We build small assembly cells and buy in the robots for them. We want a six-axis arm of our own, bolted to the floor plate, to pick, turn and place small parts behind a guard.

1. Payload is 5 kg, with its centre up to 80 mm beyond the tool flange. Allow 150 N at the flange for hard stops.
2. Reach is 653 mm from the vertical axis to the wrist centre.
3. Repeatability is ±0.03 mm.
4. Speed is at least 270°/s at base, shoulder and elbow, 330°/s at forearm roll and wrist bend, and 500°/s at the tool.
5. Travel is at least ±150° at the base, ±170° in forearm roll, ±105° in wrist bend and ±320° at the tool.
6. It works two shifts, and may have to hold the load at full stretch without a time limit.
7. The load must not drop when power fails. No homing run after a three-week shutdown.
8. Mass is at most 40 kg.
9. The floor plate has four M10 threads on a 160 mm square and two 6 mm pins, 184 mm apart, 66 mm ahead of its centre.
10. The tool face follows ISO 9409-1-31.5-4-M5.
11. The tool needs ten 1 A signal lines, three double-acting air functions switched separately on 4 mm tube, and one straight air line on 6 mm tube. Air is 4.9 bar at most. Nothing may hang outside the arm.
12. Our controller cabinet supplies 200 V servo power and 24 V, and powers and reads 5 V serial encoders.
13. Protection is IP40.
14. Any motor can be changed where the arm stands, and its zero found again.

We need 1,500 a year. This is a mid-priced product: cost matters, after accuracy. We have a general machine shop with sheet work, welding, paint and assembly. Regular suppliers offer castings, forgings, mouldings, extrusions, gears, heat treatment, electronics and catalogue drives.

The designer's answer:

**What stretching out costs**

The worst static case is the arm stretched out level, with 5 kg centred 80 mm off the flange. I set the wrist centre 80 mm behind the flange, so the payload asks 5 × 9.81 × 0.16 = 7.8 N m of J5, about 8.2 with the wrist. J4 sees the same when the wrist is bent square. The forearm's line passes the elbow at 90 mm, so with the wrist bent into line the load hangs √(90² + 295²) + 160 = 468 mm from J3 and, with 270 mm of upper arm, 738 mm from J2. It alone asks 5 × 9.81 × 0.468 = 23 N m and 5 × 9.81 × 0.738 = 36 N m. With the arm's own weight I estimate 37 and 83 N m. Since the arm may hold there indefinitely, these must lie within continuous ratings.

The reach adds up as 75 mm of shoulder offset, 270 mm, and √(90² + 295²) = 308 mm from elbow to wrist: 653 mm.

**Gears without play**

A planetary gearbox with one arcminute of backlash moves the flange by 733 × 0.00029 = 0.21 mm, seven times the repeatability figure. So all six axes get strain wave gears.

- J2: a 400 W motor gives 1.27 × 100 × 0.70 = 89 N m, and its high-torque size 25 gear is rated 87, against 83.
- J3: a 200 W motor gives 0.64 × 80 × 0.75 = 38 N m and the size 20 gear 44, against 37.
- J4 and J5: 80 W motors give 0.25 × 80 × 0.70 = 14 N m and the size 14 gears 10, against 8.2.
- J1 carries no gravity. I estimate 6 kg m² at full stretch, so its 137 N m peak gives 23 rad/s², and full speed in 0.25 s.
- J6 has a size 14 unit, 50:1, rated 5.4 N m. A load centred on its axis asks no holding torque.

The motors may turn 5000 rpm. That gives 300°/s at J2, 375°/s at J3 to J5 and 600°/s at J6. J1 runs at 328°/s.

**One link, on one side**

A forked upper arm would support both joints at both ends. But its second cheek would cover the openings through which the J2 and J3 motors come out, and it needs another bearing in line at each joint. I use one link, bolted to the outputs of two drums. The price is tilt. The J2 bearing lies about 114 mm off the middle plane, so 150 N at the flange and an estimated 11 kg of elbow, forearm and wrist add 258 × 0.114 = 29 N m to the 137 N m that J1 can put through it. On an 85 mm roller circle that is 2 × 166 / 0.085 = 3.9 kN, small for a 55 × 120 × 15 mm crossed roller ring, whose static rating is in the tens of kilonewtons.

An open link would twist, so a cast cover on twelve M5 screws closes it to a box. I estimate 0.7 mm of movement at the tool under 150 N sideways, to be measured.

**Keeping the wrist short**

An 80 W braked motor is 100 mm long. Put in line behind the flange, it would move the load from 160 to 260 mm from J5: 5 × 9.81 × 0.26 = 12.8 N m, over the gear's 10. So both wrist motors lie across the forearm's root and drive through 1:1 belts. J5's gear sits in one cheek of the fork. J6's belt turns a cross shaft, and two mitre gears lead the motion into the flange unit. At peak the J6 belt pulls 18 / (50 × 0.7) / 0.0105 = 49 N, against about 54 N that I allow for a 6 mm HTD 3M belt. That is close, so the belt's maker must confirm the rating before release. The motor plates have slots for tensioning. J5's motion also turns J6, which the controller must cancel.

**Cables that turn with the joints**

A hollow gear would pass the harness through the middle, but would push each motor off its axis and add a belt. Instead, a deep turned adapter stands each J1 to J3 gear off its seat. This leaves a ring-shaped chamber 83 mm deep, in which the harness rolls as a loose U. Nylon liners cover the turning seams with a 0.4 mm gap, less than the thinnest wire. At J4 the harness is a 660 mm coil in a tube, round a fixed sleeve that keeps it off the shaft. Plug pairs in base, upper arm, elbow and forearm let one section be changed. Three double-solenoid valves sit on a milled manifold in the forearm, so only two hoses cross the joints.

**Ends of travel**

J1 to J3 have hard stops 2° past their ranges. At J1 the turret meets a slider between urethane buffers. I estimate 98 J at full speed; crushing a 58 mm buffer by half takes 98 / 0.029 = 3.4 kN on average. At J2 and J3 a steel block on the bearing meets urethane pads in the link. Its pegs sit in the bearing's counterbores, so its screws take no shear. Slider and blocks are 42CrMo4; the parts list doesn't call for hardening yet, and must.

**Making 1,500 a year**

The links are A356 gravity die castings, aged to T6. Pressure die casting needs steel cores, which can't be withdrawn from rooms that widen behind their openings, as in the base and the elbow. Sand moulds would have to be made anew for each casting. Dies with sand cores suit the volume. They ask for draft, 1.5 mm of stock on machined seats, and walls of mostly 4 to 5 mm, 7 in the base and 9 in the upper arm's floor. The upper arm is open enough to need no core. The elbow's lugs for its cover screws are only 7 mm wide, so that they freeze before the wall that feeds them.

Adapters and gear housings are turned 6061. Output hubs and shafts are C45, for their threads and journals. Lids and panels are laser-cut. The elbow and forearm covers are moulded ABS. Motors, gears, bearings, belts, mitre gears, valves and connectors are bought.

**Putting it together, and getting back in**

Each large reducer is built on the bench. The J1 loop is tied in the open before the turret goes onto its plate, and the turret is then lowered into the base. J2, upper arm and J3 follow. The forearm, with the J4 drive and its wound coil, slides into the elbow as one unit. Wrist, valves, belts and covers come last.

A motor of J1 to J3 comes out backward with its flange and wave generator after four screws. J2 and J3 open through round lids, J4 through the elbow cover, and J5 and J6 through the forearm covers. Pins, setting notches and a gauge at the tool flange recover the zeros.

**Check against the brief**

1. Payload: to be tested. By calculation the continuous torque is enough, but J2 and J3 have only about 4% in hand, less than my estimates of weight and gear losses may be out, so I will measure both warm. 150 N at the flange asks 150 × 0.658 = 99 N m of J2 besides the arm's own 47, within its 204 N m limit. J3 sees 150 × 0.388 = 58 besides 14, of 96, and J1, pushed sideways, 150 × 0.733 = 110 of 137.
2. Reach: met, 653 mm.
3. Repeatability: to be tested.
4. Speed: met, 300°/s at the slowest main axis, 375°/s at J4 and J5, 600°/s at J6.
5. Travel: met, ±170°, ±190°, ±120° and ±360°. The controller must bar some folded poses, and J2 may lean back past 80° only with J3 over 50°, or the elbow cover meets the turret. J4 to J6 have no stops of their own; at J4 the coil, seen through its notch, shows which turn it is on.
6. Two shifts: holding at full stretch is to be tested, as under 1, and so is the life of harness and gears. The bends at J1 and J4 are tight, and I treat the turret's harness as a wear part, whose change interval the life test has to set.
7. Power failure: J2 to J6 have spring brakes, whose holding is to be tested; those of J5 and J6 hold through their belts. J1 has none and can be pushed round. Six encoders draw 0.3 mA, so three weeks take about 150 mAh from the lithium cells; to be tested.
8. Mass: met as drawn, 35 kg of 40; the taller base under 14 must stay within the rest.
9. Floor plate: met, with four 12 mm holes for M10 on a 160 mm square, and two reamed 6 mm holes 184 mm apart, 66 mm ahead of the centre.
10. Tool face: met, with four M5 threads on a 31.5 mm circle, a 40 mm rim, a 20 mm recess and a 5 mm pin hole.
11. Services: all lines are there, and inside as far as the forearm. Missed beyond it: from the outlets there to the tool, hoses and cable run outside. Leading them through would take a hollow wrist with other gears at J5 and J6, so I ask the buyer whether this last stretch may stay outside. The straight line takes 6 mm tube at both ends, but is 4 mm hose between them and narrows to 2.2 mm in a hose fitting. Its flow has still to be worked out against what the tool uses, a figure I need from the buyer. The manifold has only about 0.9 mm between the straight air line and a valve screw hole. Pressure is harmless there, at 0.49 × 1.2 / 0.9 = 0.7 MPa, but a wandering drill is not, so each block is leak-tested.
12. Controller: met by the choice of motors, brakes and encoders: 200 V, 24 V (the valves too) and 5 V serial.
13. IP40: to be tested. The outer seams of J1 to J3 are 1 mm wide, and rely on the liners behind them.
14. Motor change: missed at J1, whose motor comes out downward, so the arm must come off its plate. The base must become taller, with a side opening through which the motor comes out once it is lowered clear of its seat; both sizes have to be worked out, and will cost some mass and stiffness. Missed at J2 and J3 too: each brake leaves with its motor, so the arm must be propped. A welded prop that fits the upper arm and the elbow must be supplied for this, worked out for the full 83 N m at J2, since the tool and its load may still be on. Met at J4 to J6, where the brakes of J2 and J3 stay in and hold the arm. But each of these motors takes its own brake along, and nothing then holds its joint, so tool and load must come off before a motor of J4 to J6 does.

Cost is not worked out, and must be, from suppliers' prices and our shop hours, before release. The thick J3 seat and the earth screw's boss in the elbow are where I expect shrinkage, so the first castings are X-rayed.

The model that follows still has the low base, and no prop. The new base and the buyer's answers on the hoses and the air flow hold up its release, since each can change a casting, and so do the belt's rating, the call for hardening and the cost; the prop can follow, but must be there before anyone takes out the motor of J2 or J3.

design.py (build123d, millimetres) builds the pieces and their assembly, and ends with product, the parts list, where each made piece names the folder of its shop programs. Its other words: bodies: what moves as one, the first standing still; joins: how the copies of a body hold; joints: a tree, each at 0 in the pose drawn; couples: gears, screws, belts and cables; order: each copy with the way it comes from, and how far; show: about six seconds of the product at work; stands: false if it is held, hung or bolted down; mounted: what a wall, door or bench holds; yearly: how many are made in a year; spec: the ratings, loads, sizes and flows of such a product; drives: what moves each axis; tools: tool points with their payload; harnesses: wires and cables with their ends, holds and runs, cut to length. Part 1 of 5:

FILE: design.py
"""Six-axis industrial arm, 653 mm reach, 5 kg payload."""

from collections import Counter, namedtuple
from functools import cache
from math import acos, asin, atan2, copysign, cos, degrees, hypot, pi, radians, sin, sqrt, tan

from build123d import *


# ---- Axes
SHOULDER_X, SHOULDER_Z = 75, 335
UPPER_ARM, ELBOW_OFFSET, FOREARM, FLANGE_Z = 270, 90, 295, 80
POSE = {"J1": 170, "J2": -1.5, "J3": 16.5, "J4": -175.5, "J5": 51.5, "J6": -25}
RANGE = {"J1": (-170, 170), "J2": (-100, 135), "J3": (-119, 166), "J4": (-190, 190), "J5": (-120, 120), "J6": (-360, 360)}
# The controller lets J2 lean back past -80 only with J3 over 50: stretched, the elbow cover would meet the turret and the ear of the base
SPEED = {"J1": 328, "J2": 300, "J3": 375, "J4": 375, "J5": 375, "J6": 600}

# ---- Shop standards
PITCH = {2: 0.4, 2.5: 0.45, 3: 0.5, 4: 0.7, 5: 0.8, 6: 1, 8: 1.25}  # ISO 261
CLEAR = {2: 2.4, 2.5: 2.9, 3: 3.4, 4: 4.5, 5: 5.5, 6: 6.6}  # ISO 273
SUNK_HEAD = 2.24  # ISO 10642, in diameters
FIT, WIDE_FIT = 0.02, 0.2  # a spigot is this much under its bore, or under a milled recess
PRESS, JOURNAL, SLIP = 0.015, 0.005, 0.01  # one ring of a ball bearing is tight, in its seat (N7) or on its shaft (k5); the other slides (H7, g6)
NIP = 0.1  # a clamped bearing ring stands this far out of its seat, and a spigot this far off its floor
LEAD = 0.5  # lead-in chamfer
BLEND, DRUM_CROWN = 12, 0.1  # where a drum meets its housing, and how far it bulges
WALL, STOCK = 5, 1.5  # castings: wall and machining stock
COVER_WALL = 2  # mouldings
SHEET, PANEL_T = 2, 3  # lids and plates; connector panel
CORD, GLAND_DEPTH, GLAND_WIDTH = 1.5, 1.15, 2  # O-rings
DATUM = 4  # holes for the pin by which J1, J4 and J5 find their zeros again
SETTING_NOTCH = 8, 3, 270  # width, depth, angle: at the zeros of J2 and J3 a key lies across the seam, in a notch of each casting
LINER_D, LINER_T, SEAM_LINER_D, SEAM_LINER_T = 156, 1, {"J2": 157, "J3": 139}, 1.5  # the walls on which the harness rolls across the seams of J1 to J3
LINER_SEAT, LINER_LAP, LINER_GAP = 14, 5, 0.4  # glued in the upper arm, lapping into the collar; the running gap is less than the thinnest wire

# ---- Base: x forward, z up from the mounting face
FOOT, FOOT_R, FOOT_H, FOOT_PITCH, FOOT_HOLE = 200, 20, 20, 160, 12
FOOT_PAD, PAD_CUTTER = 102, 80  # the corners are milled flat from this radius outward
LOCATOR_X, LOCATOR_PITCH, LOCATOR_D = 66, 184, 6
BASE_R, BASE_RIM_R, BASE_H, BASE_RIM_H = 99, 106, 200, 12
DECK_Z, DECK_T, BASE_WALL = 128, 7, 7
BASE_LUGS = {"base": (55, 56), "riser": (42, 96), "hoses": (128, 30), "battery lead": (237, 52), "earth": (222, 30)}  # angle, z: for four ties and the earth screw
BASE_LUG_R, BASE_LUG_W, BASE_LUG_T, EARTH_SPOT = 76, 14, 8, (10, 1)
BOX_X, BOX_W, BOX_H, BOX_Z = -128, 104, 80, 50  # connector box: face, width, height, centre
BOX_WINDOW, PANEL_SCREWS = (82, 66), (46, 32)
MAIN_SOCKET, MAIN_CUTOUT, MAIN_SCREWS = (19, 0), (22, 48), (8, 28)  # across and up from the panel's centre
USER_SOCKET, EARTH_SCREW, PANEL_BRACKET = (-22, -20), (-4, 22), (-4, -6)
AIR_INLETS = [(-20, 21), (-20, 1)]
BASE_EAR = [(-80, 4), (-134, 7, 14), (-134, 36, 14), (-80, 39)]  # x, y, corner radius
EAR_DATUM = (116, 170)  # radius, angle: the lug of the turret is turned against a pin here
HATCH, HATCH_WINDOW, HATCH_SCREWS, HATCH_Y, HATCH_Z = (98, 92), (76, 82), (43.5, 36), -96, 77  # battery hatch
BOTTOM_D, BOTTOM_PCD, BOTTOM_SINK = 192, 180, 4.5

# ---- Turret: x forward, y toward the upper arm
DOME_ROWS = [(201, 0, 107), (222, 0, 106), (243, 0, 104), (260, 2, 97), (275, 11, 84), (294, 31, 71), (318, 53, 63), (345, 72, 58)]  # z, x of the centre, radius
DOME_SINK = (0, 0, 0.2, 0.5, 0.6, 0.5, 0.3, 0)  # how far the inside of each row lies below it, in walls
SKIRT_Z = DOME_ROWS[0][0]
SHOULDER_DRUM = [(70, -96), (72, 53, 8), (83, 56, 3), (83, 68)]  # radius, y
SEAM_Y = SHOULDER_DRUM[-1][1]
SHOULDER_LID_D, SHOULDER_LID_PCD, SHOULDER_LID_TURN = 136, 126, 90
LUG_X, LUG_W, LUG_H = 123, 18, 18
EYE_Y, EYE_Z, EYE_X, EYE_TURN = -108, 223, (0, -30), -15
PLATE_D, PLATE_T, PLATE_PCD, PLATE_SINK, PLATE_Z, PLATE_LEDGE = 160, 8, 146, 5, 209, 10  # turret plate, and the ledge that it is screwed to

# ---- Upper arm: origin on J2, z toward J3
HUB_Y = SEAM_Y + 1
ARM_ROWS = [(65, 84, 75), (88, 83, 74), (108, 82, 71), (124, 81, 66), (135, 80, 61)]  # y, radius at J2, radius at J3
ARM_COVER_ROWS = [(135, 80, 61), (143, 78, 56), (150, 73, 49), (155, 65, 40), (158, 52, 27)]
RIM_Y = ARM_ROWS[-1][0]
ARM_SIDE_R, ARM_CROWN_R, ARM_CROWN_Y, ARM_FLARE = 1500, 175, 109, 28
ARM_RIB_W, ARM_RIB_Y, ARM_RIB_Z = 20, 94, 152
ARM_WALL, ARM_COVER_WALL, ARM_COVER_SEAT = 9, 4, 6  # the cast cover closes the link to a box, which J1 twists
ARM_COVER_SCREWS = [(s * x, z) for x, z in ((67, 45), (64, 83), (63, 121), (61, 159), (56, 197), (54, 235)) for s in (1, -1)]
ARM_SLOTS, ARM_SLOT_W = [[(54, 47), (31, 86)], [(-41, 226), (-24, 191)]], 16  # x, z: the harness leaves each hub here
ARM_PLUGS_Z, ARM_PLUGS_TURN, ARM_BOSS_Y = 139, -27, 124  # the line from slot to slot, on which the plug pairs lie
ARM_CLIPS, ARM_UNION, ARM_EARTH = [(-48, 14), (48, 14)], (0, 25), (-22, -44)  # along and across that line

# ---- Elbow housing: origin on J3, z along the forearm
ELBOW_DRUM = [(63, -79), (68, 56, 5), (74, 59, 2), (74, SEAM_Y)]  # radius, y
ELBOW_LID_D, ELBOW_LID_PCD, ELBOW_LID_TURN = 124, 116, 60
ELBOW_ROWS = [(-67, -134, -39, 55), (-35, -140, -38, 57), (0, -143, -37, 58), (108, -141, -39, 56)]  # z, x from, x to, half width
ELBOW_BACK, ELBOW_FRONT, ELBOW_CORNER = ELBOW_ROWS[0][0], ELBOW_ROWS[-1][0], 20
ELBOW_WEB, ELBOW_WEB_W = [(-48, 91), (18, 58), (-48, 30)], 84
ELBOW_BULKHEAD, BULKHEAD_BOSS_Y, BULKHEAD_BOSS = 8, 49, (9, 18)  # radius and depth of the bosses for the J4 plate's screws
ELBOW_WAY_Z = -23  # the gap in the seat of J3 is open toward the J4 tube up to here
ELBOW_COVER_H, ELBOW_COVER_R = 24, 16
ELBOW_COVER_SCREWS = [(x, y) for x in (-123, -50) for y in (30, -30)]  # the J4 motor comes out between their lugs
ELBOW_COVER_LUG, ELBOW_LUG_R = (7, 12, 12), 1.5  # width, depth, run from the screw into the wall: slim, so that they freeze before the wall
ELBOW_BOSS_Y, ELBOW_UNION_Z = 46, -44  # for the earth screw and the hose union

# ---- Forearm: origin on J4 level with J3, x toward the air outlets
ROOT_Z, ROOT_T, TAPER_Z = 114, 8, 222
FOREARM_X, FORK_R, CHEEK_IN, CHEEK_OUT, FOREARM_WALL = 51, 48, 33, 39, 4
THROAT_Z, SCOOP = 252, (32.5, 39)
COVER_Y, COVER_R, HUMP_Y, HUMP_R = 55, 18, 66, 20
COVER_SCREWS = [(0, FOREARM + 43), (43, 240), (-43, 240), (44, 120), (-44, 120)]
COVER_SEAT, COVER_SCALLOP, COVER_NOTCH_R = 3, 12, 4.5

# ---- Wrist: origin at the wrist centre, z along J6
WRIST_R, WRIST_Y, NOSE_Z, NOSE_R = 41, 32, 52, 32
WRIST_POCKET_D, WRIST_POCKET_Y = 62, 19
WRIST_KIDNEY = 29, 14, 80, 52  # radius, width, half angle, depth

# ---- Bought drive parts: catalogue sizes, with shaft ends, input bores and the cups' output holes made to order
Gear = namedtuple("Gear", "size od width pcd count screw pitch_d depth boss boss_t bore boss_pcd boss_count boss_screw hub hub_h shaft key")
Ring = namedtuple("Ring", "bore od width pitch_d inner_pcd outer_pcd screw head sink")
Servo = namedtuple("Servo", "watts frame flange pcd screw pilot stator brake encoder shaft reach key shoulder socket_y")
GEAR_25 = Gear(25, 85, 10, 75, 12, 4, 63.5, 21.8, 40, 5.3, 20, 30, 8, 6, 25, 5, 14, 5)
GEAR_20 = Gear(20, 70, 7.5, 62, 12, 3, 50.8, 21.3, 32, 4.3, 16, 24, 8, 5, 21, 4.5, 11, 4)
GEAR_14 = Gear(14, 50, 6, 44, 6, 3, 35.6, 18.5, 23, 3, 11, 17, 6, 4, 14.6, 4, 6, 0)
RING_120 = Ring(55, 120, 15, 85, 65, 105, 5, 9.5, 5.4)
RING_95 = Ring(35, 95, 15, 66, 45, 83, 4, 8, 4.4)
RING_80 = Ring(50, 80, 13, 64, 0, 0, 0, 0, 0)
SERVO_J1 = Servo(400, 60, 6, 70, 4, 50, 72, 0, 28, 14, 30, 5, 16, 11)
SERVO_J2 = SERVO_J1._replace(brake=38)
SERVO_J3 = Servo(200, 60, 6, 70, 4, 50, 52, 38, 28, 11, 30, 4, 19, 11)
SERVO_J4 = Servo(80, 38, 5, 45, 3, 30, 45, 32, 23, 6, 15, 0, 0, 0)
SERVO_WRIST = SERVO_J4._replace(reach=12.5, socket_y=-12)
BALLS = {"6810": (50, 65, 7), "6804": (20, 32, 7), "686": (6, 13, 5), "MR126": (6, 12, 4), "MR84": (4, 8, 3)}
MOTOR_SEAL, J4_SEAL, CUP_BORE = (17, 28, 6), (24, 32, 4), 36.4
RATIO = {"J1": 80, "J2": 100, "J3": 80, "J4": 80, "J5": 80, "J6": 50}  # at full speed J1's motor turns 4373 rpm, the others 5000
REDUCER_TORQUE = {"J1": 63, "J2": 87, "J3": 44, "J4": 10, "J5": 10}  # N m, rated
HIGH_TORQUE = ["J2", "J3", "J4", "J5"]  # the stronger build of the same cup sets; repeated peaks 204, 96, 30 and 30 N m
# The motors give without end: J2 1.27 x 100 x 70% = 89 N m, J3 0.64 x 80 x 75% = 38, J4 and J5 0.25 x 80 x 70% = 14; three times that at their peak
TORQUE = {"J1": (63, 137), "J2": (87, 204), "J3": (38, 96), "J4": (10, 23), "J5": (10, 23), "J6": (5.4, 18)}  # N m: rated, and the controller's limit
BELT_PITCH, BELT_TEETH, BELT_W, PULLEY_TEETH, PULLEY_W = 3, 115, 6, 22, 8  # HTD 3M
BELT_BACK, BELT_LAND, BELT_TIP = 0.8, 0.38, 1.5  # from the pitch line
PULLEY_GROOVE, PULLEY_FLANGE_D = (1, 1.3), 25  # the groove's radius and depth
MITRE_MODULE, MITRE_TEETH, MITRE_FACE, MITRE_BACK, MITRE_SCREW_Z = 0.8, 20, 3.5, 15, 12
SHAFT_D, SHAFT_FLAT = 6, 2.5
SMALL_KEY, SMALL_KEY_L, SMALL_KEYWAY = 2, 6, 1.2  # DIN 6885 A, opposite each flat
TIE_H, CLIP_D, CLIP_T, CLIP_REACH, KEY_L, BARB_L, INLET_L, MAIN_BACK = 5, 12, 1.2, 14, 10, 7, 14, 10
BRACKET_H = {"Panel bracket": 46, "Tail bracket": 18}  # the harness is tied to their legs
BRACKET_W, BRACKET_HEEL, BRACKET_REACH, BRACKET_TIP, BRACKET_NOTCH = 10, 4, 11, 5, 4
WAVE_WASHER = 7.8, 6, 0.1, 0.5  # outside, inside, sheet, fitted height; 0.7 high when free
UNION_D, UNION_L, UNION_LUG, UNION_BORES = 9, 26, 3, (9, 18)
WASHERS = {5: (10, 1), 4: (9, 0.8)}  # captive, hardened

# ---- J1 to J3: z runs to the output from the seat of the circular spline
Drive = namedtuple("Drive", "gear ring flange_d neck_d mount_pcd way_d pilot_d tie_r loop_r seal stop_w")
LARGE = Drive(GEAR_25, RING_120, 134, 98, 116, 100, 40, 61, 69, 76, 14)
MEDIUM = Drive(GEAR_20, RING_95, 124, 96, 104, 88, 28, 55, 56, 57, 12)
MOUNT_Z, FLANGE_TOP, MOTOR_Z, CUP_Z, NECK_Z, SPLIT_Z, RING_Z, OUTPUT_Z = -49, -40, -31, -24, -14, -4, 23, 43
MOTOR_FLANGE_D, MOTOR_SPIGOT, MOTOR_SPIGOT_H, MOTOR_FLANGE_PCD = 84, 64, 7, 75  # a motor comes out backward with this flange and its wave generator, 62.5 over its major axis
DRAIN, DRAIN_ANGLE, DRAIN_DEPTH = 5, 195, 9.5  # the grease outlet beside the motor; its plug comes out before the gun goes on
NIPPLE_LEAN, NIPPLE_TURN = 45, 297  # J1's nipple looks at the opening of the shoulder lid
SEAT_T, FACE_SEAL, FACE_GLAND, PILOT_H = 12, 2.6, 2.3, 4
DOWEL, DOWEL_L, DOWEL_SHANK = 4, 10, 4.7
J1_Z, J2_Y, J3_Y = PLATE_Z - OUTPUT_Z, 83, 74
CLOCK = {"J1": 90, "J2": 280, "J3": 290}  # where the harness passes each motor adapter
NOTCH_D, CABLE_WAY = 44, (-38, 16)  # in the adapter's flange, and in the casting's seat
MOTOR_TURN = {"J1": 90, "J2": 0, "J3": -90}  # of its sockets from there
TIE_ANGLES = (38, 135)  # ties on the adapter; J2 takes both
TIE_SHIFT = {"J1": 1, "J2": -1, "J3": 0}  # of the harness on them, outward
LOOP_ENDS = {"J1": (125,), "J2": (72,), "J3": (345, 255)}  # ties on the output side
BUNDLE = {"J1": 13.1, "J2": 12.1, "J3": 12.1, "J4": 10.2, "J4 tail": 14, "panel": 14, "hoses": 8, "battery lead": 3.2,
          "forearm floor": 7.7, "wrist motors": 7.1, "signal lead": 3}  # the harness, across; on the two brackets, with room beside their edges
PLATE_SLOT, PLATE_TOP_TIE, PLATE_EARTH = (62, 70, 102, 20), (54, 0), (48, 285)  # radius, angles, width
PLATE_TIE, PLATE_TIE_TURN = (67, *LOOP_ENDS["J1"]), 8  # it leads the loop outward, toward the liner

# ---- End stops
# J2 and J3: the post of a steel block on the bearing runs in a channel of the link, and meets a pad on either side of a cast lug
STOP_T, STOP_PEG, STOP_FOOT, OVERTRAVEL = 22, 3, 8, 2
STOP_RELIEF = 16, 0.5  # width and depth of the cut that keeps the block off the bearing's inner ring and seal
CHANNEL_PLAY, CHANNEL_Z, CAP_Z, LIP_Z, LIP_T, HUB_SCREW_Z = 1.2, 58, 64, 39.5, 3, 55
STOP_LUG = {"J2": 10, "J3": 7}  # half its angle
STOP_PAD_W, STOP_PAD_H = {"J2": 17, "J3": 14}, 10
# J1: the land between the ends of a groove in the turret meets the nose of a slider, which lies between two buffers in the base's rim
SLIDER_R, SLIDER_ANGLE, SLIDER_HALF, SLIDER_NOSE, BUFFER_ANGLE = 92, 180, 13, 15, 36
STOP_POCKET, STOP_GROOVE = (20, 12), (16, 11)  # width, depth

# ---- J4: z as in the elbow housing
J4_Z, J4_MOTOR_Z, J4_ADAPTER_D, J4_ADAPTER_PCD, J4_PORT_ANGLE = 29, 14, 72, 63, 30
TUBE_D, TUBE_BORE, TUBE_MOUTH, TUBE_HEAD_D, TUBE_PCD = 91, 85, 74, 94, 87
TUBE_Z, TUBE_SCREW_Z, TUBE_FLOOR, TUBE_HEAD_Z = 27, 31.5, 35, 92
MANDREL_D, MANDREL_FOOT, MANDREL_Z, J4_SEAL_Z = 30, 40, (50, 60, 82), 53  # a cone and a sleeve; the coil stays clear of them within the range
SADDLE_WAY, SADDLE_SINK, J4_HEAD_SINK = 16, (4, 3.5), 4.4  # the saddles at both ends of the coil and the screws above it are sunk, which leaves it the height of the tube
TAIL_R, TAIL_D, TAIL_ANGLES, TUBE_TIE = 48, 36, (240, 225), (36.5, 276)  # notches in gear housing and adapter, where the coil's tail leaves
TAIL_BRACKET, ELBOW_TIE = (-7.5, -28), (29, -13)  # on the back of the adapter, to each side of the plug pairs
J4_STEM, J4_HEAD_Z, J4_PCD = 20, (91, 105), 38
J4_WAY_R, J4_WAY_ANGLES, J4_WAY_W = 17, (295, 335), 12
J4_TIE, J4_TIE_SLOPE = (22.5, 225), 12  # the coil climbs on over this saddle, toward its way into the forearm
J4_PLATE, J4_PLATE_T, J4_PLATE_SCREWS, J4_DATUM = (96, 106, 17), 4, (26, 46), (0, 47)

# ---- J5 and J6
BELT_CENTRES = (BELT_TEETH - PULLEY_TEETH) * BELT_PITCH / 2
WRIST_MOTOR_X = SERVO_WRIST.frame / 2 + 0.5
SEAT_CENTRES = 140  # with the motor plate in the middle of its slots
WRIST_SEAT_Z, WRIST_MOTOR_Z = [FOREARM - sqrt(centres ** 2 - WRIST_MOTOR_X ** 2) for centres in (SEAT_CENTRES, BELT_CENTRES)]
PULLEY_Y = 43.6
MOTOR_WINDOW, HAND_WINDOW = (82, 135, 178), (68, 190, 213)  # width, z from, z to
PLATE_SLOTS = [(-28, -11), (-28, 11), (28, -11), (28, 11)]
CHEEK_BORE, CHEEK_FLANGE, CHEEK_PCD = 58, 73, 66
J5_BEARING_Y, BLOCK_TOP, SHIM = 23, 43.2, (24, 0.5)
J5_SCREWS, J5_PINS, J5_PIN = (78, 129, 180, 231, 282), (40, -40), (3, 10, 4)  # angles in the cup's boss, clear of the mitre gear; across, length, depth
J5_O_RING, J5_GLAND, J5_PLUG = (37, 1), (39.2, 0.75), (14.5, 0)
J5_DATUM_R = 40  # the pin goes through the cheek into the wrist at J5 = 90
CARTRIDGE_D, CARTRIDGE_PCD, CARTRIDGE_END = 36, 29.5, 43
CARRIER_NOSE, CARRIER_D, CARRIER_PCD, CARRIER_Z = 18, 34, 26, (26, 31)
J6_Z, J6_SLEEVE, J6_PORT_X, MITRE_FLOOR, MITRE_PORT = 41.5, 46, 34.5, 4.5, (40.5, 9)

# ---- Flange unit, and tool flange to ISO 9409-1-31.5-4-M5
J6_RING_TOP, J6_PCD, J6_OUT_D, J6_OUT_Z = 64, 56, 47, 68
TOOL_D, TOOL_RECESS, TOOL_PCD, TOOL_PIN, TOOL_DEPTH, TOOL_STEP_Z = 40, 20, 31.5, 5, 5, 73
TOOL_SPIGOT, TOOL_SCREW_PCD, TOOL_SCREW_Z, TOOL_DOWEL = 22, 13, 72, (-15.5, 0)

# ---- Air outlets and signal socket: (y, z) on the forearm
AIR_BAR = 4.9
PORT_PITCH, PORT_Z = 11, 197
PORTS = [(s * PORT_PITCH / 2, PORT_Z + k * PORT_PITCH) for k in (-1, 0, 1) for s in (1, -1)]
DIRECT_PORT, SIGNAL_SOCKET, SOCKET_TURN = (-22, 186), (23, 189), 60
SOCKET_D, SOCKET_HOLE, SOCKET_PCD, SOCKET_BACK = 21, 13, 27, 7
MANIFOLD_SCREWS, PORT_SINK = [(13.5, 213), (-13.5, 213)], 1  # their heads and the elbow lie in lobes of the window
USER_THREADS = [(s * y, z) for y, z in ((18, 121), (22, 171)) for s in (1, -1)]
USER_BOSS = (5, 10)  # radius and depth of the blind bosses behind the upper two
FOREARM_EARTH = (226, -18)  # z, x on J5's cheek
FLOOR_TIES, WALL_TIE = {"forearm floor": (-20, 17), "signal lead": (26, 27)}, (-7, 198)  # x, y on the forearm's floor; y, z on its back wall
TIE_BOSS_H, TIE_LEAN = 3, 55  # their bosses lean toward a window, through which drill and key come
MANIFOLD_T, MANIFOLD_Y, MANIFOLD_Z, GALLERY_X, DIRECT_INLET_Y = 12, (-31, 17), (178, 216), 42.7, -12.5
VALVE, VALVE_BODY, VALVE_SCREW_Y, EXHAUST_Y, EXHAUST_X = (60, 10, 18), 32, 13.5, 9.5, 38
DIRECT_WAY_D, CROSS_WAY_X, VALVE_THREAD_L = 2.4, 43, 4.8  # the direct line passes under a valve's screw

# ---- Battery board
BOARD, BOARD_T, BOARD_HOLES, SPACER_H = (72, 78), 1.6, (31, 34.5), 10
CELL_X, CELL_PITCH, CELL_PEGS, BOARD_PLUG = -21, 18.5, [(2.75, 6), (49.25, -6)], (-8, -33.5)


# ---------------------------------------------------------------- Sketches and features that many pieces use

UP = (Align.CENTER, Align.CENTER, Align.MIN)
DOWN = (Align.CENTER, Align.CENTER, Align.MAX)
FLIP = Rot(180, 0, 0)


def side(y):
    """The plane at y on which a sketch is drawn in x and z."""
    return Plane.XZ.offset(-y)


def along_y(x=0, y=0, z=0):
    """A frame whose z points along +y; its angles count from +z toward +x."""
    return Location(Plane((x, y, z), x_dir=(0, 0, 1), z_dir=(0, 1, 0)))


def polar(r, angle):
    return r * cos(radians(angle)), r * sin(radians(angle))


def circle_of(pcd, count, start=0, step=None, centre=(0, 0)):
    spots = [polar(pcd / 2, start + k * (step or 360 / count)) for k in range(count)]
    return [(centre[0] + u, centre[1] + v) for u, v in spots]


def corners(u, v, centre=(0, 0)):
    return [(centre[0] + a * u, centre[1] + b * v) for a, b in ((1, 1), (-1, 1), (-1, -1), (1, -1))]


def outline(points, plane=Plane.XY):
    """A polygon; a point's third number is the radius of that corner."""
    with BuildSketch() as sketch:
        with BuildLine():
            Polyline(*[p[:2] for p in points], close=True)
        make_face()
        for u, v, radius in [p for p in points if len(p) > 2]:
            fillet(sketch.vertices().sort_by_distance((u, v, 0))[0], radius)
    face = sketch.face()
    return plane * (face if face.normal_at().Z > 0 else -face)


def rounded(width, height, radius, centre=(0, 0), plane=Plane.XY):
    with BuildSketch(plane) as sketch:
        with Locations(centre):
            RectangleRounded(width, height, radius)
    return sketch.sketch.face()


def sector(r0, r1, half):
    """A piece of a ring, half an angle to each side of +x."""
    with BuildSketch() as sketch:
        with BuildLine():
            outer = CenterArc((0, 0), r1, -half, 2 * half)
            inner = CenterArc((0, 0), r0, -half, 2 * half)
            Line(outer @ 0, inner @ 0)
            Line(outer @ 1, inner @ 1)
        make_face()
    face = sketch.face()
    return face if face.normal_at().Z > 0 else -face


def spun(points, at=Location()):
    """A body of revolution from (radius, height) points, closed to its axis."""
    with BuildPart() as body:
        revolve(outline([(0, points[0][1]), *points, (0, points[-1][1])], Plane.XZ), Axis.Z)
    return at * body.part


def seam(part, first, second):
    """The edges of a part along which two of its bodies meet."""
    skins = [first.solid().shells()[0], second.solid().shells()[0]]
    return [e for e in part.edges() if all(skin.distance_to(e @ 0.4) < 1e-3 for skin in skins)]


Turned = namedtuple("Turned", "start outside inside")  # steps are (diameter, z at which the step ends)
CONE = 0  # in place of a diameter: the step tapers from the one before it to the one after


def contour(start, steps, way):
    """(radius, z) along turned steps, with a lead-in on each corner that stands out. way: 1 outside, -1 inside."""
    points, radii = [], [-way * 1e3, *[d / 2 for d, _ in steps], -way * 1e3]
    for k, (d, end) in enumerate(steps):
        for z, neighbour, inward in ((start, radii[k], 1), (end, radii[k + 2], -1)):
            rise = 0 if neighbour == CONE else way * (d / 2 - neighbour)
            lead = 0 if rise < 0.9 or end - start < 1.2 else LEAD if d > 12 and rise > 1.4 else 0.3
            if d != CONE:
                points += [(d / 2 - way * lead, z), (d / 2, z + inward * lead)][::inward] if lead else [(d / 2, z)]
        start = end
    return points


def half_section(piece):
    outside = contour(piece.start, piece.outside, 1)
    inside = contour(piece.start, piece.inside, -1) if piece.inside else [(0, piece.start), (0, outside[-1][1])]
    return outline(outside + inside[::-1], Plane.XZ)


# A machined feature. at: a frame on the face, z outward. kind: drill, ream, tap (blind), thread (through), spot (flat counterbore), sink (for a countersunk screw),
# pocket (island: a spigot left in it), seat (with a lead-in; up to 100 across bored to H7), slot (between two spots),
# groove (anticlockwise round the origin, through three spots), back (a slot cut from the side, behind a flange), window (between two corners).
Cut = namedtuple("Cut", "kind at spots d depth island", defaults=[0])
CENTRE = [(0, 0)]


def top(z):
    return Pos(0, 0, z)


def under(z):
    """A frame on a face that looks down; its y is reversed."""
    return Pos(0, 0, z) * FLIP


def radial(r, z):
    """A frame on the side of a hub, looking along +x."""
    return Location(Plane.YZ.offset(r)) * Pos(0, z)


def mirrored(spots):
    return [(u, -v) for u, v in spots]


def cutter(cut):
    r = cut.d / 2
    if cut.kind in ("slot", "groove", "back", "window"):
        (u0, v0), (u1, v1) = cut.spots[:2]
        with BuildPart() as tool:
            with BuildSketch():
                if cut.kind == "groove":
                    SlotArc(Edge.make_three_point_arc(*cut.spots), cut.d)
                elif cut.kind != "window":
                    SlotCenterPoint(((u0 + u1) / 2, (v0 + v1) / 2), (u1, v1), cut.d)
                else:
                    add(rounded(abs(u1 - u0) + cut.d, abs(v1 - v0) + cut.d, r, ((u0 + u1) / 2, (v0 + v1) / 2)))
            extrude(amount=-cut.depth)
        return [cut.at * tool.part]
    profile = [(r, -cut.depth), (r, 0)]
    if cut.kind == "tap":
        core = r - PITCH[cut.d] / 2
        profile = [(core, -cut.depth - 2 * PITCH[cut.d]), (core, -cut.depth), *profile]
    elif cut.kind == "sink":
        hole, head = CLEAR[cut.d] / 2, SUNK_HEAD * r
        profile = [(hole, -cut.depth), (hole, hole - head), (head, 0)]
    elif cut.kind == "seat":
        profile = [(r, -cut.depth), (r, -LEAD), (r + LEAD, 0)]
    tool = spun(profile)
    if cut.island:
        tool -= spun([(cut.island / 2, -cut.depth), (cut.island / 2, 0)])
    return [cut.at * Pos(u, v) * tool for u, v in cut.spots]


def machine(cuts):
    """Cuts features, in their order, from the part that is being built."""
    for cut in cuts:
        add(cutter(cut), mode=Mode.SUBTRACT)


# ---------------------------------------------------------------- Outer bodies of the links and covers

@cache
def base_skin():
    half, rim = FOOT / 2, BASE_H - BASE_RIM_H
    column = spun([(BASE_R, -10), (BASE_R, rim - 8, 6), (BASE_RIM_R, rim, 3), (BASE_RIM_R, BASE_H)], Rot(0, 0, 45))
    box = loft([rounded(BOX_W + grow, BOX_H + grow, 10, (0, BOX_Z), Plane.YZ.offset(x)) for x, grow in ((BOX_X, 0), (-70, 6))])
    with BuildPart() as foot:
        edge = [(half - 3, half - 3, FOOT_R), (0, half), (3 - half, half - 3, FOOT_R), (-half, 0)]
        extrude(outline([*edge, *[(-p[0], -p[1], *p[2:]) for p in edge]]), FOOT_H + 5)
        add(spun([(150, 0), (150, FOOT_H + 0.5), (90, FOOT_H + 4)]), mode=Mode.INTERSECT)
    with BuildPart() as skin:
        add([column, box])
        fillet(seam(skin, column, box), 6)
        split(bisect_by=Plane.XY)
        add(foot.part)
        loft([Pos(back, 0, z) * outline(BASE_EAR) for z, back in ((rim - 22, 44), (rim - 2, 0.5), (BASE_H, 0))], ruled=True)
        pad = rounded(HATCH[0] + 2, HATCH[1] + 2, 7, (0, HATCH_Z), side(HATCH_Y))
        extrude(pad, -18, taper=-4)
        extrude(pad, 4, taper=-30, mode=Mode.SUBTRACT)
    return skin.part


SHOULDER = along_y(SHOULDER_X, 0, SHOULDER_Z)


def barrel(drum, y, at):
    """A drum without its collar, slightly crowned, and carried on to y."""
    (r0, y0), (r1, y1) = drum[0], drum[1][:2]
    r = r0 + (r1 - r0) * (y - y0) / (y1 - y0)
    with BuildPart() as body:
        with BuildSketch(Plane.XZ):
            with BuildLine():
                Spline((r0, y0), ((r0 + r) / 2 + DRUM_CROWN, (y0 + y) / 2), (r, y))
                Polyline((r, y), (0, y), (0, y0), (r0, y0))
            make_face()
        revolve(axis=Axis.Z)
    return at * body.part


def collar(drum, at):
    r, y, radius = drum[1]
    return spun([(r - 3, y - 12), (r + 1, y, radius), *drum[2:]], at)


def dome(wall=0):
    """The turret's skirt, which leans forward into the shoulder drum."""
    with BuildPart() as body:
        for k, (z, x, r) in enumerate(DOME_ROWS):
            with BuildSketch(Plane.XY.offset(z - wall * DOME_SINK[k])):
                with Locations((x, 0)):
                    Circle(r - wall)
        loft()
    return body.part


def hub_sweep(wall=0):
    """The room in which the hub of the upper arm swings beside the turret."""
    hub = ARM_ROWS[0][1] + 3 + wall
    return spun([(hub, SEAM_Y - wall), (hub + 2, 94 - wall), (hub + 18, 112 - wall), (hub + 18, 120)], SHOULDER)


def turret_lug():
    with BuildPart() as fin:
        extrude(outline([(90, SKIRT_Z), (LUG_X + 1, SKIRT_Z), (LUG_X, SKIRT_Z + LUG_H, 12), (90, SKIRT_Z + LUG_H + 26)], side(0)), LUG_W / 2, both=True)
        fillet([e for e in fin.edges() if abs((e @ 0.5).Y) > 1 and (e @ 0.5).X > 91 and (e @ 0.5).Z > SKIRT_Z + 1], LUG_W / 2 - 2)
    return fin.part


@cache
def turret_skin():
    skirt, drum, lug = dome(), barrel(SHOULDER_DRUM, 120, SHOULDER), turret_lug()
    with BuildPart() as skin:
        add([skirt, drum])
        fillet(seam(skin, skirt, drum), BLEND)
        add(hub_sweep(), mode=Mode.SUBTRACT)
        add(collar(SHOULDER_DRUM, SHOULDER))
        add(lug)
        fillet([e for e in seam(skin, skirt, lug) if (e @ 0.5).Z > SKIRT_Z + 0.1], BLEND - 2)
        with BuildSketch(side(EYE_Y)):
            with Locations((sum(EYE_X) / 2, EYE_Z)):
                SlotCenterToCenter(EYE_X[0] - EYE_X[1], 24)
        extrude(amount=-22, taper=-12)
    return skin.part


def arm_plan(y, r2, r3):
    """The upper arm's outline: a circle round each joint, and two flat arcs that touch both."""
    a, b = ARM_SIDE_R - r2, ARM_SIDE_R - r3
    cz = (a * a - b * b + UPPER_ARM ** 2) / (2 * UPPER_ARM)
    centre = Vector(-sqrt(a * a - cz * cz), cz)
    low, mid, high = [centre + (Vector(0, z) - centre).normalized() * ARM_SIDE_R for z in (0, UPPER_ARM / 2, UPPER_ARM)]
    low_left, mid_left, high_left = [(-p.X, p.Y) for p in (low, mid, high)]
    with BuildSketch(side(y)) as plan:
        with BuildLine():
            ThreePointArc(low, mid, high)
            ThreePointArc(high, (0, UPPER_ARM + r3), high_left)
            ThreePointArc(high_left, mid_left, low_left)
            ThreePointArc(low_left, (0, -r2), low)
        make_face()
    return plan.sketch.face()


def arm_loft(rows):
    with BuildPart() as body:
        loft([arm_plan(*row) for row in rows])
    return body.part


def arm_crown(wall=0):
    return spun([(ARM_CROWN_R - wall, -150), (ARM_CROWN_R - wall, UPPER_ARM + 150)], Pos(0, ARM_CROWN_Y + ARM_CROWN_R, 0) * Rot(0, 0, 90))


@cache
def arm_inboard():
    """The inboard side of the upper arm: a crowned plate, two hubs that flare into it, and a rib."""
    crown = arm_crown()
    hubs = [spun([(r + 0.5, HUB_Y), (r + 3, RIM_Y + 40)], along_y(z=z) * Rot(0, 0, turn)) for z, r, turn in zip((0, UPPER_ARM), ARM_ROWS[0][1:], (180, 0))]
    with BuildPart() as rib:
        extrude(rounded(ARM_RIB_W, 60, 6, (0, ARM_RIB_Z + 30), side(ARM_RIB_Y)), -22, taper=-8)
        fillet(rib.edges().group_by(Axis.Y)[0], 3)
    with BuildPart() as body:
        add([crown, *hubs])
        flared = fillet([edge for hub in hubs for edge in seam(body, crown, hub)], ARM_FLARE)
        add(rib.part)
        fillet(seam(body, flared, rib.part), 4)
    return body.part


@cache
def arm_skin():
    with BuildPart() as skin:
        add(arm_loft(ARM_ROWS))
        add(arm_inboard(), mode=Mode.INTERSECT)
    return skin.part


@cache
def arm_cover_body(wall=0):
    leans = (20, 30, 48, 68, 85)  # slope of the surface at each row
    rows = [(y - wall * sin(radians(a)), r2 - wall * cos(radians(a)), r3 - wall * cos(radians(a))) for (y, r2, r3), a in zip(ARM_COVER_ROWS, leans)]
    return arm_loft(rows)


def elbow_section(z, x0, x1, half, wall=0):
    return rounded(x1 - x0 - 2 * wall, 2 * (half - wall), ELBOW_CORNER - wall, ((x0 + x1) / 2, 0), Plane.XY.offset(z))


def elbow_box(wall=0):
    with BuildPart() as box:
        loft([elbow_section(*row, wall) for row in ELBOW_ROWS], ruled=True)
    return box.part


def elbow_web(wall=0):
    half = ELBOW_WEB_W / 2 - wall
    with BuildPart() as web:
        extrude(outline([(x - wall, z - wall * 0.6) for x, z in ELBOW_WEB], side(0)), half + 20, both=True)
        extrude(outline([(-half - 14, 20), (half + 14, 20), (half - 6, 100), (6 - half, 100)], Plane.YZ), 60, both=True, mode=Mode.INTERSECT)
        fillet([e for e in web.edges() if (e @ 0.5).Z > 65 and abs((e @ 0.5).Y) > 20], 5)
    return web.part


@cache
def elbow_skin():
    axis = along_y() * Rot(0, 0, 130)
    box, drum, web = elbow_box(), barrel(ELBOW_DRUM, 78, axis), elbow_web()
    with BuildPart() as skin:
        add([box, drum])
        body = fillet(seam(skin, box, drum), BLEND)
        add(web)
        fillet(seam(skin, body, web), 5)
        split(bisect_by=side(SEAM_Y - 1))
        add(collar(ELBOW_DRUM, axis))
    return skin.part


@cache
def elbow_cover_body(wall=0):
    with BuildPart() as body:
        extrude(elbow_section(*ELBOW_ROWS[0], wall), ELBOW_COVER_H - wall, dir=(0, 0, -1), taper=10)
        fillet(body.edges().group_by(Axis.Z)[0], ELBOW_COVER_R - wall)
    return body.part


def forearm_plan(y, wall=0, root=ROOT_Z):
    x, r = FOREARM_X - wall, FORK_R - wall
    reach = FOREARM - TAPER_Z
    tangent = polar(r, degrees(acos(r / hypot(x, reach)) - atan2(reach, x)))
    right, left = (tangent[0], FOREARM + tangent[1]), (-tangent[0], FOREARM + tangent[1])
    with BuildSketch(side(y)) as plan:
        with BuildLine():
            Polyline(left, (-x, TAPER_Z), (-x, root), (x, root), (x, TAPER_Z), right)
            ThreePointArc(right, (0, FOREARM + r), left)
        make_face()
        fillet([v for v in plan.vertices() if abs(v.Y - TAPER_Z) < 1], 600)
    return plan.sketch.face()


def fork_gap(wall=0):
    """The room between the cheeks, with a scoop on each side for the wrist's nose at the ends of its travel."""
    far = FOREARM_X + 9
    with BuildPart() as gap:
        sections = [rounded(2 * (CHEEK_IN + wall + grow), 140 + 2 * (wall + 2 * grow), 3, (0, THROAT_Z + 70), Plane.YZ.offset(x)) for x, grow in ((-far, 1), (0, 0), (far, 1))]
        loft(sections, ruled=True)
        for angle in RANGE["J5"]:
            with BuildSketch(Plane(Pos(0, 0, FOREARM) * Rot(0, angle, 0) * Rot(0, 0, 180 * (angle > 0)))):
                Ellipse(SCOOP[1] + wall, SCOOP[0] + wall)
            extrude(amount=110)
    return gap.part


@cache
def forearm_skin():
    with BuildPart() as skin:
        beam, gap = extrude(forearm_plan(0), CHEEK_OUT, both=True), fork_gap()
        add(gap, mode=Mode.SUBTRACT)
        throat = [e for e in skin.edges() if abs((e @ 0.5).Z - THROAT_Z) < 3 and abs((e @ 0.5).Y) < 26 and 5 < abs((e @ 0.5).X) < FORK_R]
        fillet(seam(skin, beam, gap) + throat, 2)
        pilot, low = (RING_80.bore - FIT) / 2, J4_HEAD_Z[1] + 0.2
        add(spun([(pilot - LEAD, low), (pilot, low + LEAD), (pilot, ELBOW_FRONT), (pilot + 4, ELBOW_FRONT), (pilot + 4, ROOT_Z + 1)]))
    return skin.part


@cache
def forearm_cover_body(wall=0):
    """The cover on the -y cheek, with a hump over the encoder of the motor that drives the other side."""
    with BuildPart() as tray:
        extrude(forearm_plan(-CHEEK_OUT, wall, 20), COVER_Y - CHEEK_OUT - wall, taper=13)
        fillet([e for e in tray.edges().group_by(Axis.Y)[0] if e.center().Z > 70], COVER_R - wall)
    with BuildPart() as hump:
        with BuildSketch(side(wall - HUMP_Y)):
            with Locations((WRIST_MOTOR_X, WRIST_SEAT_Z - 40)):
                SlotCenterToCenter(80, 2 * (HUMP_R - 0.7 * wall), rotation=90)
        extrude(amount=wall - 25, taper=-18)
        fillet(hump.edges().group_by(Axis.Y)[0], 5 - wall)
    with BuildPart() as body:
        add([tray.part, hump.part])
        fillet(seam(body, tray.part, hump.part), 10 + wall)
        split(bisect_by=Plane((0, -CHEEK_OUT, ROOT_Z + wall), z_dir=(0, sin(radians(2)), cos(radians(2)))))
        with BuildSketch(side(2 * wall - CHEEK_OUT - COVER_SEAT)):  # scallops round the middle screws; the corners at the root are cut away
            with Locations(*COVER_SCREWS[1:3]):
                Circle(COVER_SCALLOP / 2 + wall)
            with Locations(*[(x + copysign(10, x), z - 10) for x, z in COVER_SCREWS[3:]]):
                r = COVER_NOTCH_R + wall
                RectangleRounded(20 + 2 * r, 20 + 2 * r, r)
        extrude(amount=HUMP_Y - CHEEK_OUT + 3, taper=-4, mode=Mode.SUBTRACT)
    return body.part


@cache
def wrist_skin():
    drum = spun([(WRIST_R - 1.4, -WRIST_Y - 16), (WRIST_R, 0), (WRIST_R - 1.4, WRIST_Y + 16)], along_y() * Rot(0, 0, 180))
    nose = spun([(NOSE_R + 6, 0), (NOSE_R, NOSE_Z)], Rot(0, 0, 90))
    with BuildPart() as skin:
        add([drum, nose])
        fillet(seam(skin, drum, nose), 8)
        Box(200, 2 * WRIST_Y, 200, mode=Mode.INTERSECT)
    return skin.part


# ---------------------------------------------------------------- Hole patterns that two pieces share

def mount_spots(drive):
    return circle_of(drive.mount_pcd, 6, 60, 50)


def ring_spots(drive):
    return circle_of(drive.ring.outer_pcd, 8, -22.5)


def output_spots(drive):
    return circle_of(drive.ring.inner_pcd, 8, 22.5)


def dowel_spot(drive):
    return [(-drive.ring.inner_pcd / 2 - 1, 0)]


def motor_spots(servo):
    return circle_of(servo.pcd, 4, 45)


def spline_spots(gear):
    return circle_of(gear.pcd, gear.count)


def boss_spots(gear):
    return circle_of(gear.boss_pcd, gear.boss_count)


def stop_post(drive):
    """The radius at which it stands, between two screws of the bearing, and its diameter."""
    return ring_spots(drive)[0][0], drive.stop_w - 1


def channel(drive):
    """The radii between which the stop block runs."""
    half = drive.stop_w / 2 + CHANNEL_PLAY
    return stop_post(drive)[0] - half, drive.ring.outer_pcd / 2 + half


def pad_angle(joint):
    """What the joint's range leaves between the lug and the post."""
    (r, d), (low, high) = stop_post(ARM_HUBS[joint][0]), RANGE[joint]
    return 180 - (high - low) / 2 - OVERTRAVEL - degrees(asin(d / 2 / r)) - STOP_LUG[joint]


LUG_TURN = {j: CLOCK[j] + 180 - way * sum(RANGE[j]) / 2 for j, way in (("J2", 1), ("J3", -1))}
ARM_HUBS = {"J2": (LARGE, along_y(y=J2_Y)), "J3": (MEDIUM, along_y(y=J3_Y, z=UPPER_ARM))}
J1_SEAT = Pos(0, 0, J1_Z) * Rot(0, 0, CLOCK["J1"])
J2_SEAT = SHOULDER * Pos(0, 0, J2_Y) * Rot(0, 0, CLOCK["J2"])
J3_SEAT = along_y(y=J3_Y) * Rot(0, 0, CLOCK["J3"])
GROOVE_HALF = RANGE["J1"][1] + OVERTRAVEL
POCKET_HALF = SLIDER_HALF + BUFFER_ANGLE - 1.5  # the corners of a buffer lie in the round end
ARM_LINE = along_y(y=ARM_BOSS_Y, z=ARM_PLUGS_Z) * Rot(0, 0, ARM_PLUGS_TURN)
J4_AXIS = Pos(-ELBOW_OFFSET, 0, 0)
PANEL_FACE = Location(Plane((BOX_X, 0, BOX_Z), x_dir=(0, 1, 0), z_dir=(-1, 0, 0)))
HATCH_FACE = Location(side(HATCH_Y)) * Pos(0, HATCH_Z)
PORT_FACE = Location(Plane.YZ.offset(FOREARM_X))
FOOT_SPOTS = corners(FOOT_PITCH / 2, FOOT_PITCH / 2)
PLATE_SPOTS = circle_of(PLATE_PCD, 8, 137, 40)
MOTOR_FLANGE_SPOTS = circle_of(MOTOR_FLANGE_PCD, 4)
DRAIN_SPOT = [polar(MOTOR_FLANGE_PCD / 2, -DRAIN_ANGLE)]  # seen from the motor
BOTTOM_SPOTS = circle_of(BOTTOM_PCD, 4, 45)
BASE_LUG_FACES = {name: Rot(0, 0, angle) * Pos(BASE_LUG_R, 0) * under(z) for name, (angle, z) in BASE_LUGS.items()}
BASE_TIES, BASE_EARTH = list(BASE_LUGS)[:-1], BASE_LUG_FACES["earth"] * top(-EARTH_SPOT[1])
SHOULDER_LID_SPOTS = circle_of(SHOULDER_LID_PCD, 3, SHOULDER_LID_TURN)
ELBOW_LID_SPOTS = circle_of(ELBOW_LID_PCD, 3, ELBOW_LID_TURN)
SHOULDER_LID_FACE = Location(side(SHOULDER_DRUM[0][1])) * Pos(SHOULDER_X, SHOULDER_Z)
ELBOW_LID_FACE = Location(side(ELBOW_DRUM[0][1]))
J4_SPOTS, J4_DOWEL = circle_of(J4_PCD, 5, 15, 60), Rot(0, 0, 105) * Pos(J4_PCD / 2, 0)
J4_WAY = [polar(J4_WAY_R, angle) for angle in J4_WAY_ANGLES]
TUBE_SPOTS = circle_of(TUBE_PCD, 8, 22.5)
TUBE_SCREWS = [Rot(0, 0, TAIL_ANGLES[0] + 60 * k) for k in range(1, 6)]
ELBOW_EARTH, ELBOW_UNION = [J4_AXIS * Pos(0, y) * under(z) for y, z in ((ELBOW_BOSS_Y, ELBOW_BACK), (-ELBOW_BOSS_Y, ELBOW_UNION_Z))]
J5_SCREW_SPOTS, J5_PIN_SPOTS = [[polar(GEAR_14.boss_pcd / 2, angle) for angle in angles] for angles in (J5_SCREWS, J5_PINS)]
FOREARM_TIES = {name: Pos(x, y, ROOT_Z + ROOT_T + TIE_BOSS_H) * Rot(TIE_LEAN, 0, 0) * Rot(0, 0, 90) for name, (x, y) in FLOOR_TIES.items()}
FOREARM_TIES["wrist motors"] = Pos(FOREARM_WALL + TIE_BOSS_H - FOREARM_X, *WALL_TIE) * Rot(0, 90, 0) * Rot(-TIE_LEAN, 0, 0) * Rot(0, 0, 90)
CHEEK_SPOTS = circle_of(CHEEK_PCD, 6, 30)
CHEEKS = [Rot(0, 0, turn) * along_y() for turn in (0, 180)]  # J5's side, J6's side; spots are (z, x)
SOCKET_SPOTS = circle_of(SOCKET_PCD, 2)
J6_SPOTS = [polar(J6_PCD / 2, quarter + angle) for quarter in range(0, 360, 90) for angle in (30, 60)]


def posts(at, spots, radius, height):
    """Bosses that stand behind a face."""
    return [spun([(radius - 0.5, -height, 2), (radius, 0), (radius, 4)], at * Pos(u, v)) for u, v in spots]


def wedge(r0, r1, z0, z1, start, end):
    with BuildPart() as body:
        revolve(outline([(r0, z0), (r1, z0), (r1, z1), (r0, z1)], Plane.XZ), Axis.Z, end - start)
    return Rot(0, 0, start) * body.part


SEAT_BACK = MOUNT_Z - SEAT_T - STOCK


def cable_way(drive, seat, reach, height=FLANGE_TOP):
    """The gap in a drive's seat through which the harness passes."""
    return seat * wedge(drive.way_d / 2 - 3, reach, SEAT_BACK - 5, height, *CABLE_WAY)

def seat_holes(drive, seat):
    return Cut("drill", seat * top(MOUNT_Z), mount_spots(drive), CLEAR[5], SEAT_T + STOCK)


def seat_faces(drive, seat):
    """Where the heads of the drive's screws bear, on the motor's side."""
    return Cut("spot", seat * under(SEAT_BACK - 2), mirrored(mount_spots(drive)), 10, STOCK + 2)


def drum_room(drum, drive, y, axis):
    """The motor's room, the seat, and the chamber of the harness, which flares toward the link."""
    (r0, y0), bore, way, mouth = drum[0], drive.flange_d / 2 - STOCK, drive.way_d / 2, drum[-1][0] - WALL - 1
    back, seat = y + SEAT_BACK, y + MOUNT_Z + STOCK
    return spun([(r0 - WALL, y0 - 2), (bore + 1, back, 3), (way, back), (way, seat), (bore, seat), (bore, SEAM_Y - 15), (mouth, SEAM_Y - 6, 4), (mouth, SEAM_Y + 4)], axis)


def drum_bore(drive, y, axis):
    return Cut("pocket", axis * top(SEAM_Y - 12), CENTRE, drive.flange_d, SEAM_Y - 12 - y - MOUNT_Z)


def setting_notch(face, r):
    """Through a rim of this radius, at the +x of its face."""
    (width, depth, _), corner = SETTING_NOTCH, 3
    return Cut("window", face, [(r - 8, corner - width / 2), (r + corner, width / 2 - corner)], 2 * corner, depth)


def collar_cuts(joint, drum, axis):
    """The recess in which the liner of the upper arm turns, and the notch for the joint's zero."""
    face = axis * Rot(0, 0, SETTING_NOTCH[2]) * top(SEAM_Y)
    return [Cut("seat", face, CENTRE, SEAM_LINER_D[joint] + 2 * LINER_GAP, LINER_LAP + LINER_GAP), setting_notch(face, drum[-1][0])]


# ---------------------------------------------------------------- Castings

@cache
def base_room():
    r, way, rim, back = BASE_R - BASE_WALL, LARGE.way_d / 2, LINER_D / 2 - STOCK, J1_Z + SEAT_BACK
    with BuildPart() as room:
        add(spun([(r, -2), (r, DECK_Z - DECK_T, 4), (78, DECK_Z - DECK_T, 3), (67, back), (way, back), (way, DECK_Z), (r, DECK_Z, 6),
                  (r, BASE_H - 29, 8), (rim, BASE_H - 14), (rim, BASE_H + 2)]))
        add(posts(under(0), BOTTOM_SPOTS, 7, 15), mode=Mode.SUBTRACT)
        for face in BASE_LUG_FACES.values():
            with BuildSketch(Plane(face)):
                SlotCenterPoint((r - BASE_LUG_R, 0), (0, 0), BASE_LUG_W)
            extrude(amount=-BASE_LUG_T, mode=Mode.SUBTRACT)
        add(cable_way(LARGE, J1_SEAT, LARGE.flange_d / 2 + 2, FLANGE_TOP + 4))
        extrude(rounded(*HATCH_WINDOW, 4, (0, HATCH_Z), side(HATCH_Y - 2)), -20)
        extrude(rounded(*BOX_WINDOW, 8, (0, BOX_Z), Plane.YZ.offset(BOX_X - 2)), 20)
        loft([rounded(BOX_W + grow, BOX_H + grow, 8, (0, BOX_Z), Plane.YZ.offset(x)) for x, grow in ((BOX_X + 11, -9), (-70, -4))])
    return room.part


BASE_FIXTURE = circle_of(LARGE.mount_pcd, 3, CLOCK["J1"] + 85, 100)  # holes by which it is held for milling
BASE_CUTS = {
    "fixture": [Cut("drill", top(DECK_Z), BASE_FIXTURE, 6.6, DECK_Z - J1_Z - SEAT_BACK)],
    "top": [
        Cut("seat", top(BASE_H), CENTRE, LINER_D + WIDE_FIT, 18),
        Cut("pocket", top(DECK_Z), CENTRE, LINER_D, DECK_Z - J1_Z - FLANGE_TOP),
        Cut("pocket", top(J1_Z + FLANGE_TOP), CENTRE, LARGE.flange_d, FLANGE_TOP - MOUNT_Z),
        seat_holes(LARGE, J1_SEAT),
        Cut("groove", top(BASE_H), circle_of(2 * SLIDER_R, 3, SLIDER_ANGLE - POCKET_HALF, POCKET_HALF), *STOP_POCKET),
        Cut("ream", top(BASE_H), [polar(*EAR_DATUM)], DATUM, 8),
    ],
    "bottom": [
        Cut("pocket", under(0), CENTRE, BOTTOM_D, BOTTOM_SINK),
        Cut("tap", under(BOTTOM_SINK), BOTTOM_SPOTS, 3, 7),
        seat_faces(LARGE, J1_SEAT),
        Cut("spot", BASE_LUG_FACES["earth"], CENTRE, *EARTH_SPOT),
        Cut("thread", BASE_LUG_FACES["earth"], CENTRE, 4, BASE_LUG_T),
        *[Cut("back", under(FOOT_H) * Rot(0, 0, turn), [(FOOT_PAD + PAD_CUTTER / 2 + run, 0) for run in (32, 0)], PAD_CUTTER, 6) for turn in range(45, 360, 90)],
        Cut("ream", under(0), [(LOCATOR_X, s * LOCATOR_PITCH / 2) for s in (1, -1)], LOCATOR_D, 10),
    ],
    "jig": [
        Cut("drill", under(0), FOOT_SPOTS, FOOT_HOLE, FOOT_H),
        Cut("tap", PANEL_FACE, corners(*PANEL_SCREWS), 4, 8.2),
        Cut("tap", HATCH_FACE, corners(*HATCH_SCREWS), 3, 7),
        *[Cut("thread", BASE_LUG_FACES[name], CENTRE, 3, BASE_LUG_T) for name in BASE_TIES],
    ],
}


def make_base():
    with BuildPart() as base:
        add(base_skin())
        add(base_room(), mode=Mode.SUBTRACT)
        for cuts in BASE_CUTS.values():
            machine(cuts)
    return base.part


@cache
def turret_room():
    r, ledge, (_, start, end, _) = SHOULDER_DRUM[1][0], PLATE_Z + PLATE_T + PLATE_LEDGE, PLATE_SLOT
    with BuildPart() as room:
        add(dome(WALL))
        split(bisect_by=Plane.XY.offset(ledge))
        add(hub_sweep(WALL), mode=Mode.SUBTRACT)
        add(spun([(r + 0.5, J2_Y + SEAT_BACK - 0.5), (r + 1, SEAM_Y - 17), (r + 11, SEAM_Y - 9), (r + 11, SEAM_Y)], SHOULDER), mode=Mode.SUBTRACT)
        add(drum_room(SHOULDER_DRUM, LARGE, J2_Y, SHOULDER))
        add(cable_way(LARGE, J2_SEAT, LARGE.flange_d / 2 - 1))
        add([spun([(PLATE_PCD / 2 - 7, SKIRT_Z - 2), (PLATE_PCD / 2 - 7, ledge + 4)]), wedge(50, PLATE_PCD / 2, PLATE_Z, ledge + 3, start - 4, end + 8)])
        add(posts(SHOULDER_LID_FACE, SHOULDER_LID_SPOTS, 5.5, 12), mode=Mode.SUBTRACT)
        add(posts(Location(side(EYE_Y)), [(x, EYE_Z) for x in EYE_X], 9, 22), mode=Mode.SUBTRACT)
    return room.part


TURRET_CUTS = {
    "bottom": [
        Cut("seat", under(SKIRT_Z), CENTRE, PLATE_D, PLATE_Z + PLATE_T - SKIRT_Z),
        Cut("groove", under(SKIRT_Z), circle_of(2 * SLIDER_R, 3, -SLIDER_ANGLE - GROOVE_HALF, GROOVE_HALF), *STOP_GROOVE),
        Cut("thread", under(PLATE_Z + PLATE_T), mirrored(PLATE_SPOTS), 5, PLATE_LEDGE),
    ],
    "drive": [drum_bore(LARGE, J2_Y, SHOULDER), seat_holes(LARGE, J2_SEAT), *collar_cuts("J2", SHOULDER_DRUM, SHOULDER)],
    "lid": [
        seat_faces(LARGE, J2_SEAT),
        Cut("tap", SHOULDER_LID_FACE, SHOULDER_LID_SPOTS, 3, 7),
        Cut("tap", Location(side(EYE_Y)), [(x, EYE_Z) for x in EYE_X], 8, 15),
    ],
}


def make_turret():
    with BuildPart() as turret:
        add(turret_skin())
        add(turret_room(), mode=Mode.SUBTRACT)
        for cuts in TURRET_CUTS.values():
            machine(cuts)
    return turret.part


def arm_hub_rooms(stock=0):
    """The cups in which the reducers and their cable loops lie. A lip keeps the wires out of the channel of the stop."""
    r2, r3 = ARM_ROWS[1][1] - WALL, ARM_ROWS[1][2] - WALL
    walls = {"J2": [(r2 - 0.7, HUB_Y - 3 - J2_Y), (r2 - 2, OUTPUT_Z, 3)], "J3": [(r3 - 0.7, HUB_Y - 3 - J3_Y), (r3 - 1.5, OUTPUT_Z - 14, 20), (r3 - 6, OUTPUT_Z, 3)]}
    rooms = []
    for joint, (drive, hub) in ARM_HUBS.items():
        inner, outer = channel(drive)
        with BuildPart() as room:
            add(spun([*walls[joint], (outer + LIP_T + 0.5, OUTPUT_Z), (outer + LIP_T + 0.3, LIP_Z, 1), (outer + 0.6, LIP_Z, 1),
                      (outer, CHANNEL_Z, 1), (inner, CHANNEL_Z, 1), (inner - 0.5, OUTPUT_Z), *[(inner - 0.6, OUTPUT_Z - stock)] * bool(stock)]))
            extrude(Rot(0, 0, LUG_TURN[joint]) * top(CHANNEL_Z) * sector(inner - 2, outer + 2, STOP_LUG[joint]), -STOP_PAD_H - 1, taper=2, mode=Mode.SUBTRACT)
        rooms.append(hub * room.part)
    return rooms


def arm_caps():
    """The roofs of the two channels, which stand up under the cover."""
    radii = [(channel(drive)[1] + WALL, hub) for drive, hub in ARM_HUBS.values()]
    return [spun([(r, OUTPUT_Z + 1), (r, RIM_Y + STOCK - hub.position.Y), (r - 0.5, CAP_Z, 1)], hub) for r, hub in radii]


@cache
def arm_tray():
    """The hollow under the arm cover."""
    _, r2, r3 = ARM_ROWS[-1]
    with BuildPart() as room:
        loft([arm_plan(RIM_Y + 3, r2 - WALL, r3 - WALL), arm_plan(ARM_CROWN_Y, r2 - WALL - 1, r3 - WALL - 1)])
        add(arm_crown(ARM_WALL), mode=Mode.INTERSECT)
        for z, r in ((0, r2 + 3), (UPPER_ARM, r3 + 7)):
            add(spun([(r + 6, ARM_CROWN_Y), (r, RIM_Y + 4)], along_y(z=z)), mode=Mode.SUBTRACT)
        for x, z in ARM_COVER_SCREWS[2:-2]:
            add(spun([(9, ARM_CROWN_Y), (7.5, RIM_Y + 4)], along_y(x, 0, z)), mode=Mode.SUBTRACT)
        for spot in (*ARM_CLIPS, ARM_UNION, ARM_EARTH):
            add(spun([(7, ARM_CROWN_Y - ARM_BOSS_Y), (6, 0)], ARM_LINE * Pos(*spot)), mode=Mode.SUBTRACT)
    return room.part


ARM_FIXTURE = [(hub.position.Z + u, v) for joint, (drive, hub) in ARM_HUBS.items() for u, v in circle_of(sum(channel(drive)), 2, LUG_TURN[joint] + 90)]  # z, x of the holes by which it is held for milling
ARM_CUTS = {"jig": [Cut("drill", along_y(y=J2_Y + CAP_Z), ARM_FIXTURE, 6.6, J2_Y + CAP_Z - J3_Y - CHANNEL_Z)], "hubs": [], "ties": [], "tray": [
    *[Cut("slot", along_y(y=J2_Y + CAP_Z), [(z, x) for x, z in ends], ARM_SLOT_W, J2_Y + CAP_Z - ARM_CROWN_Y - ARM_WALL + 2) for ends in ARM_SLOTS],
    Cut("tap", along_y(y=RIM_Y), [(z, x) for x, z in ARM_COVER_SCREWS], 5, 9),
    Cut("tap", ARM_LINE, [*ARM_CLIPS, ARM_UNION, ARM_EARTH], 4, 7.5),
]}
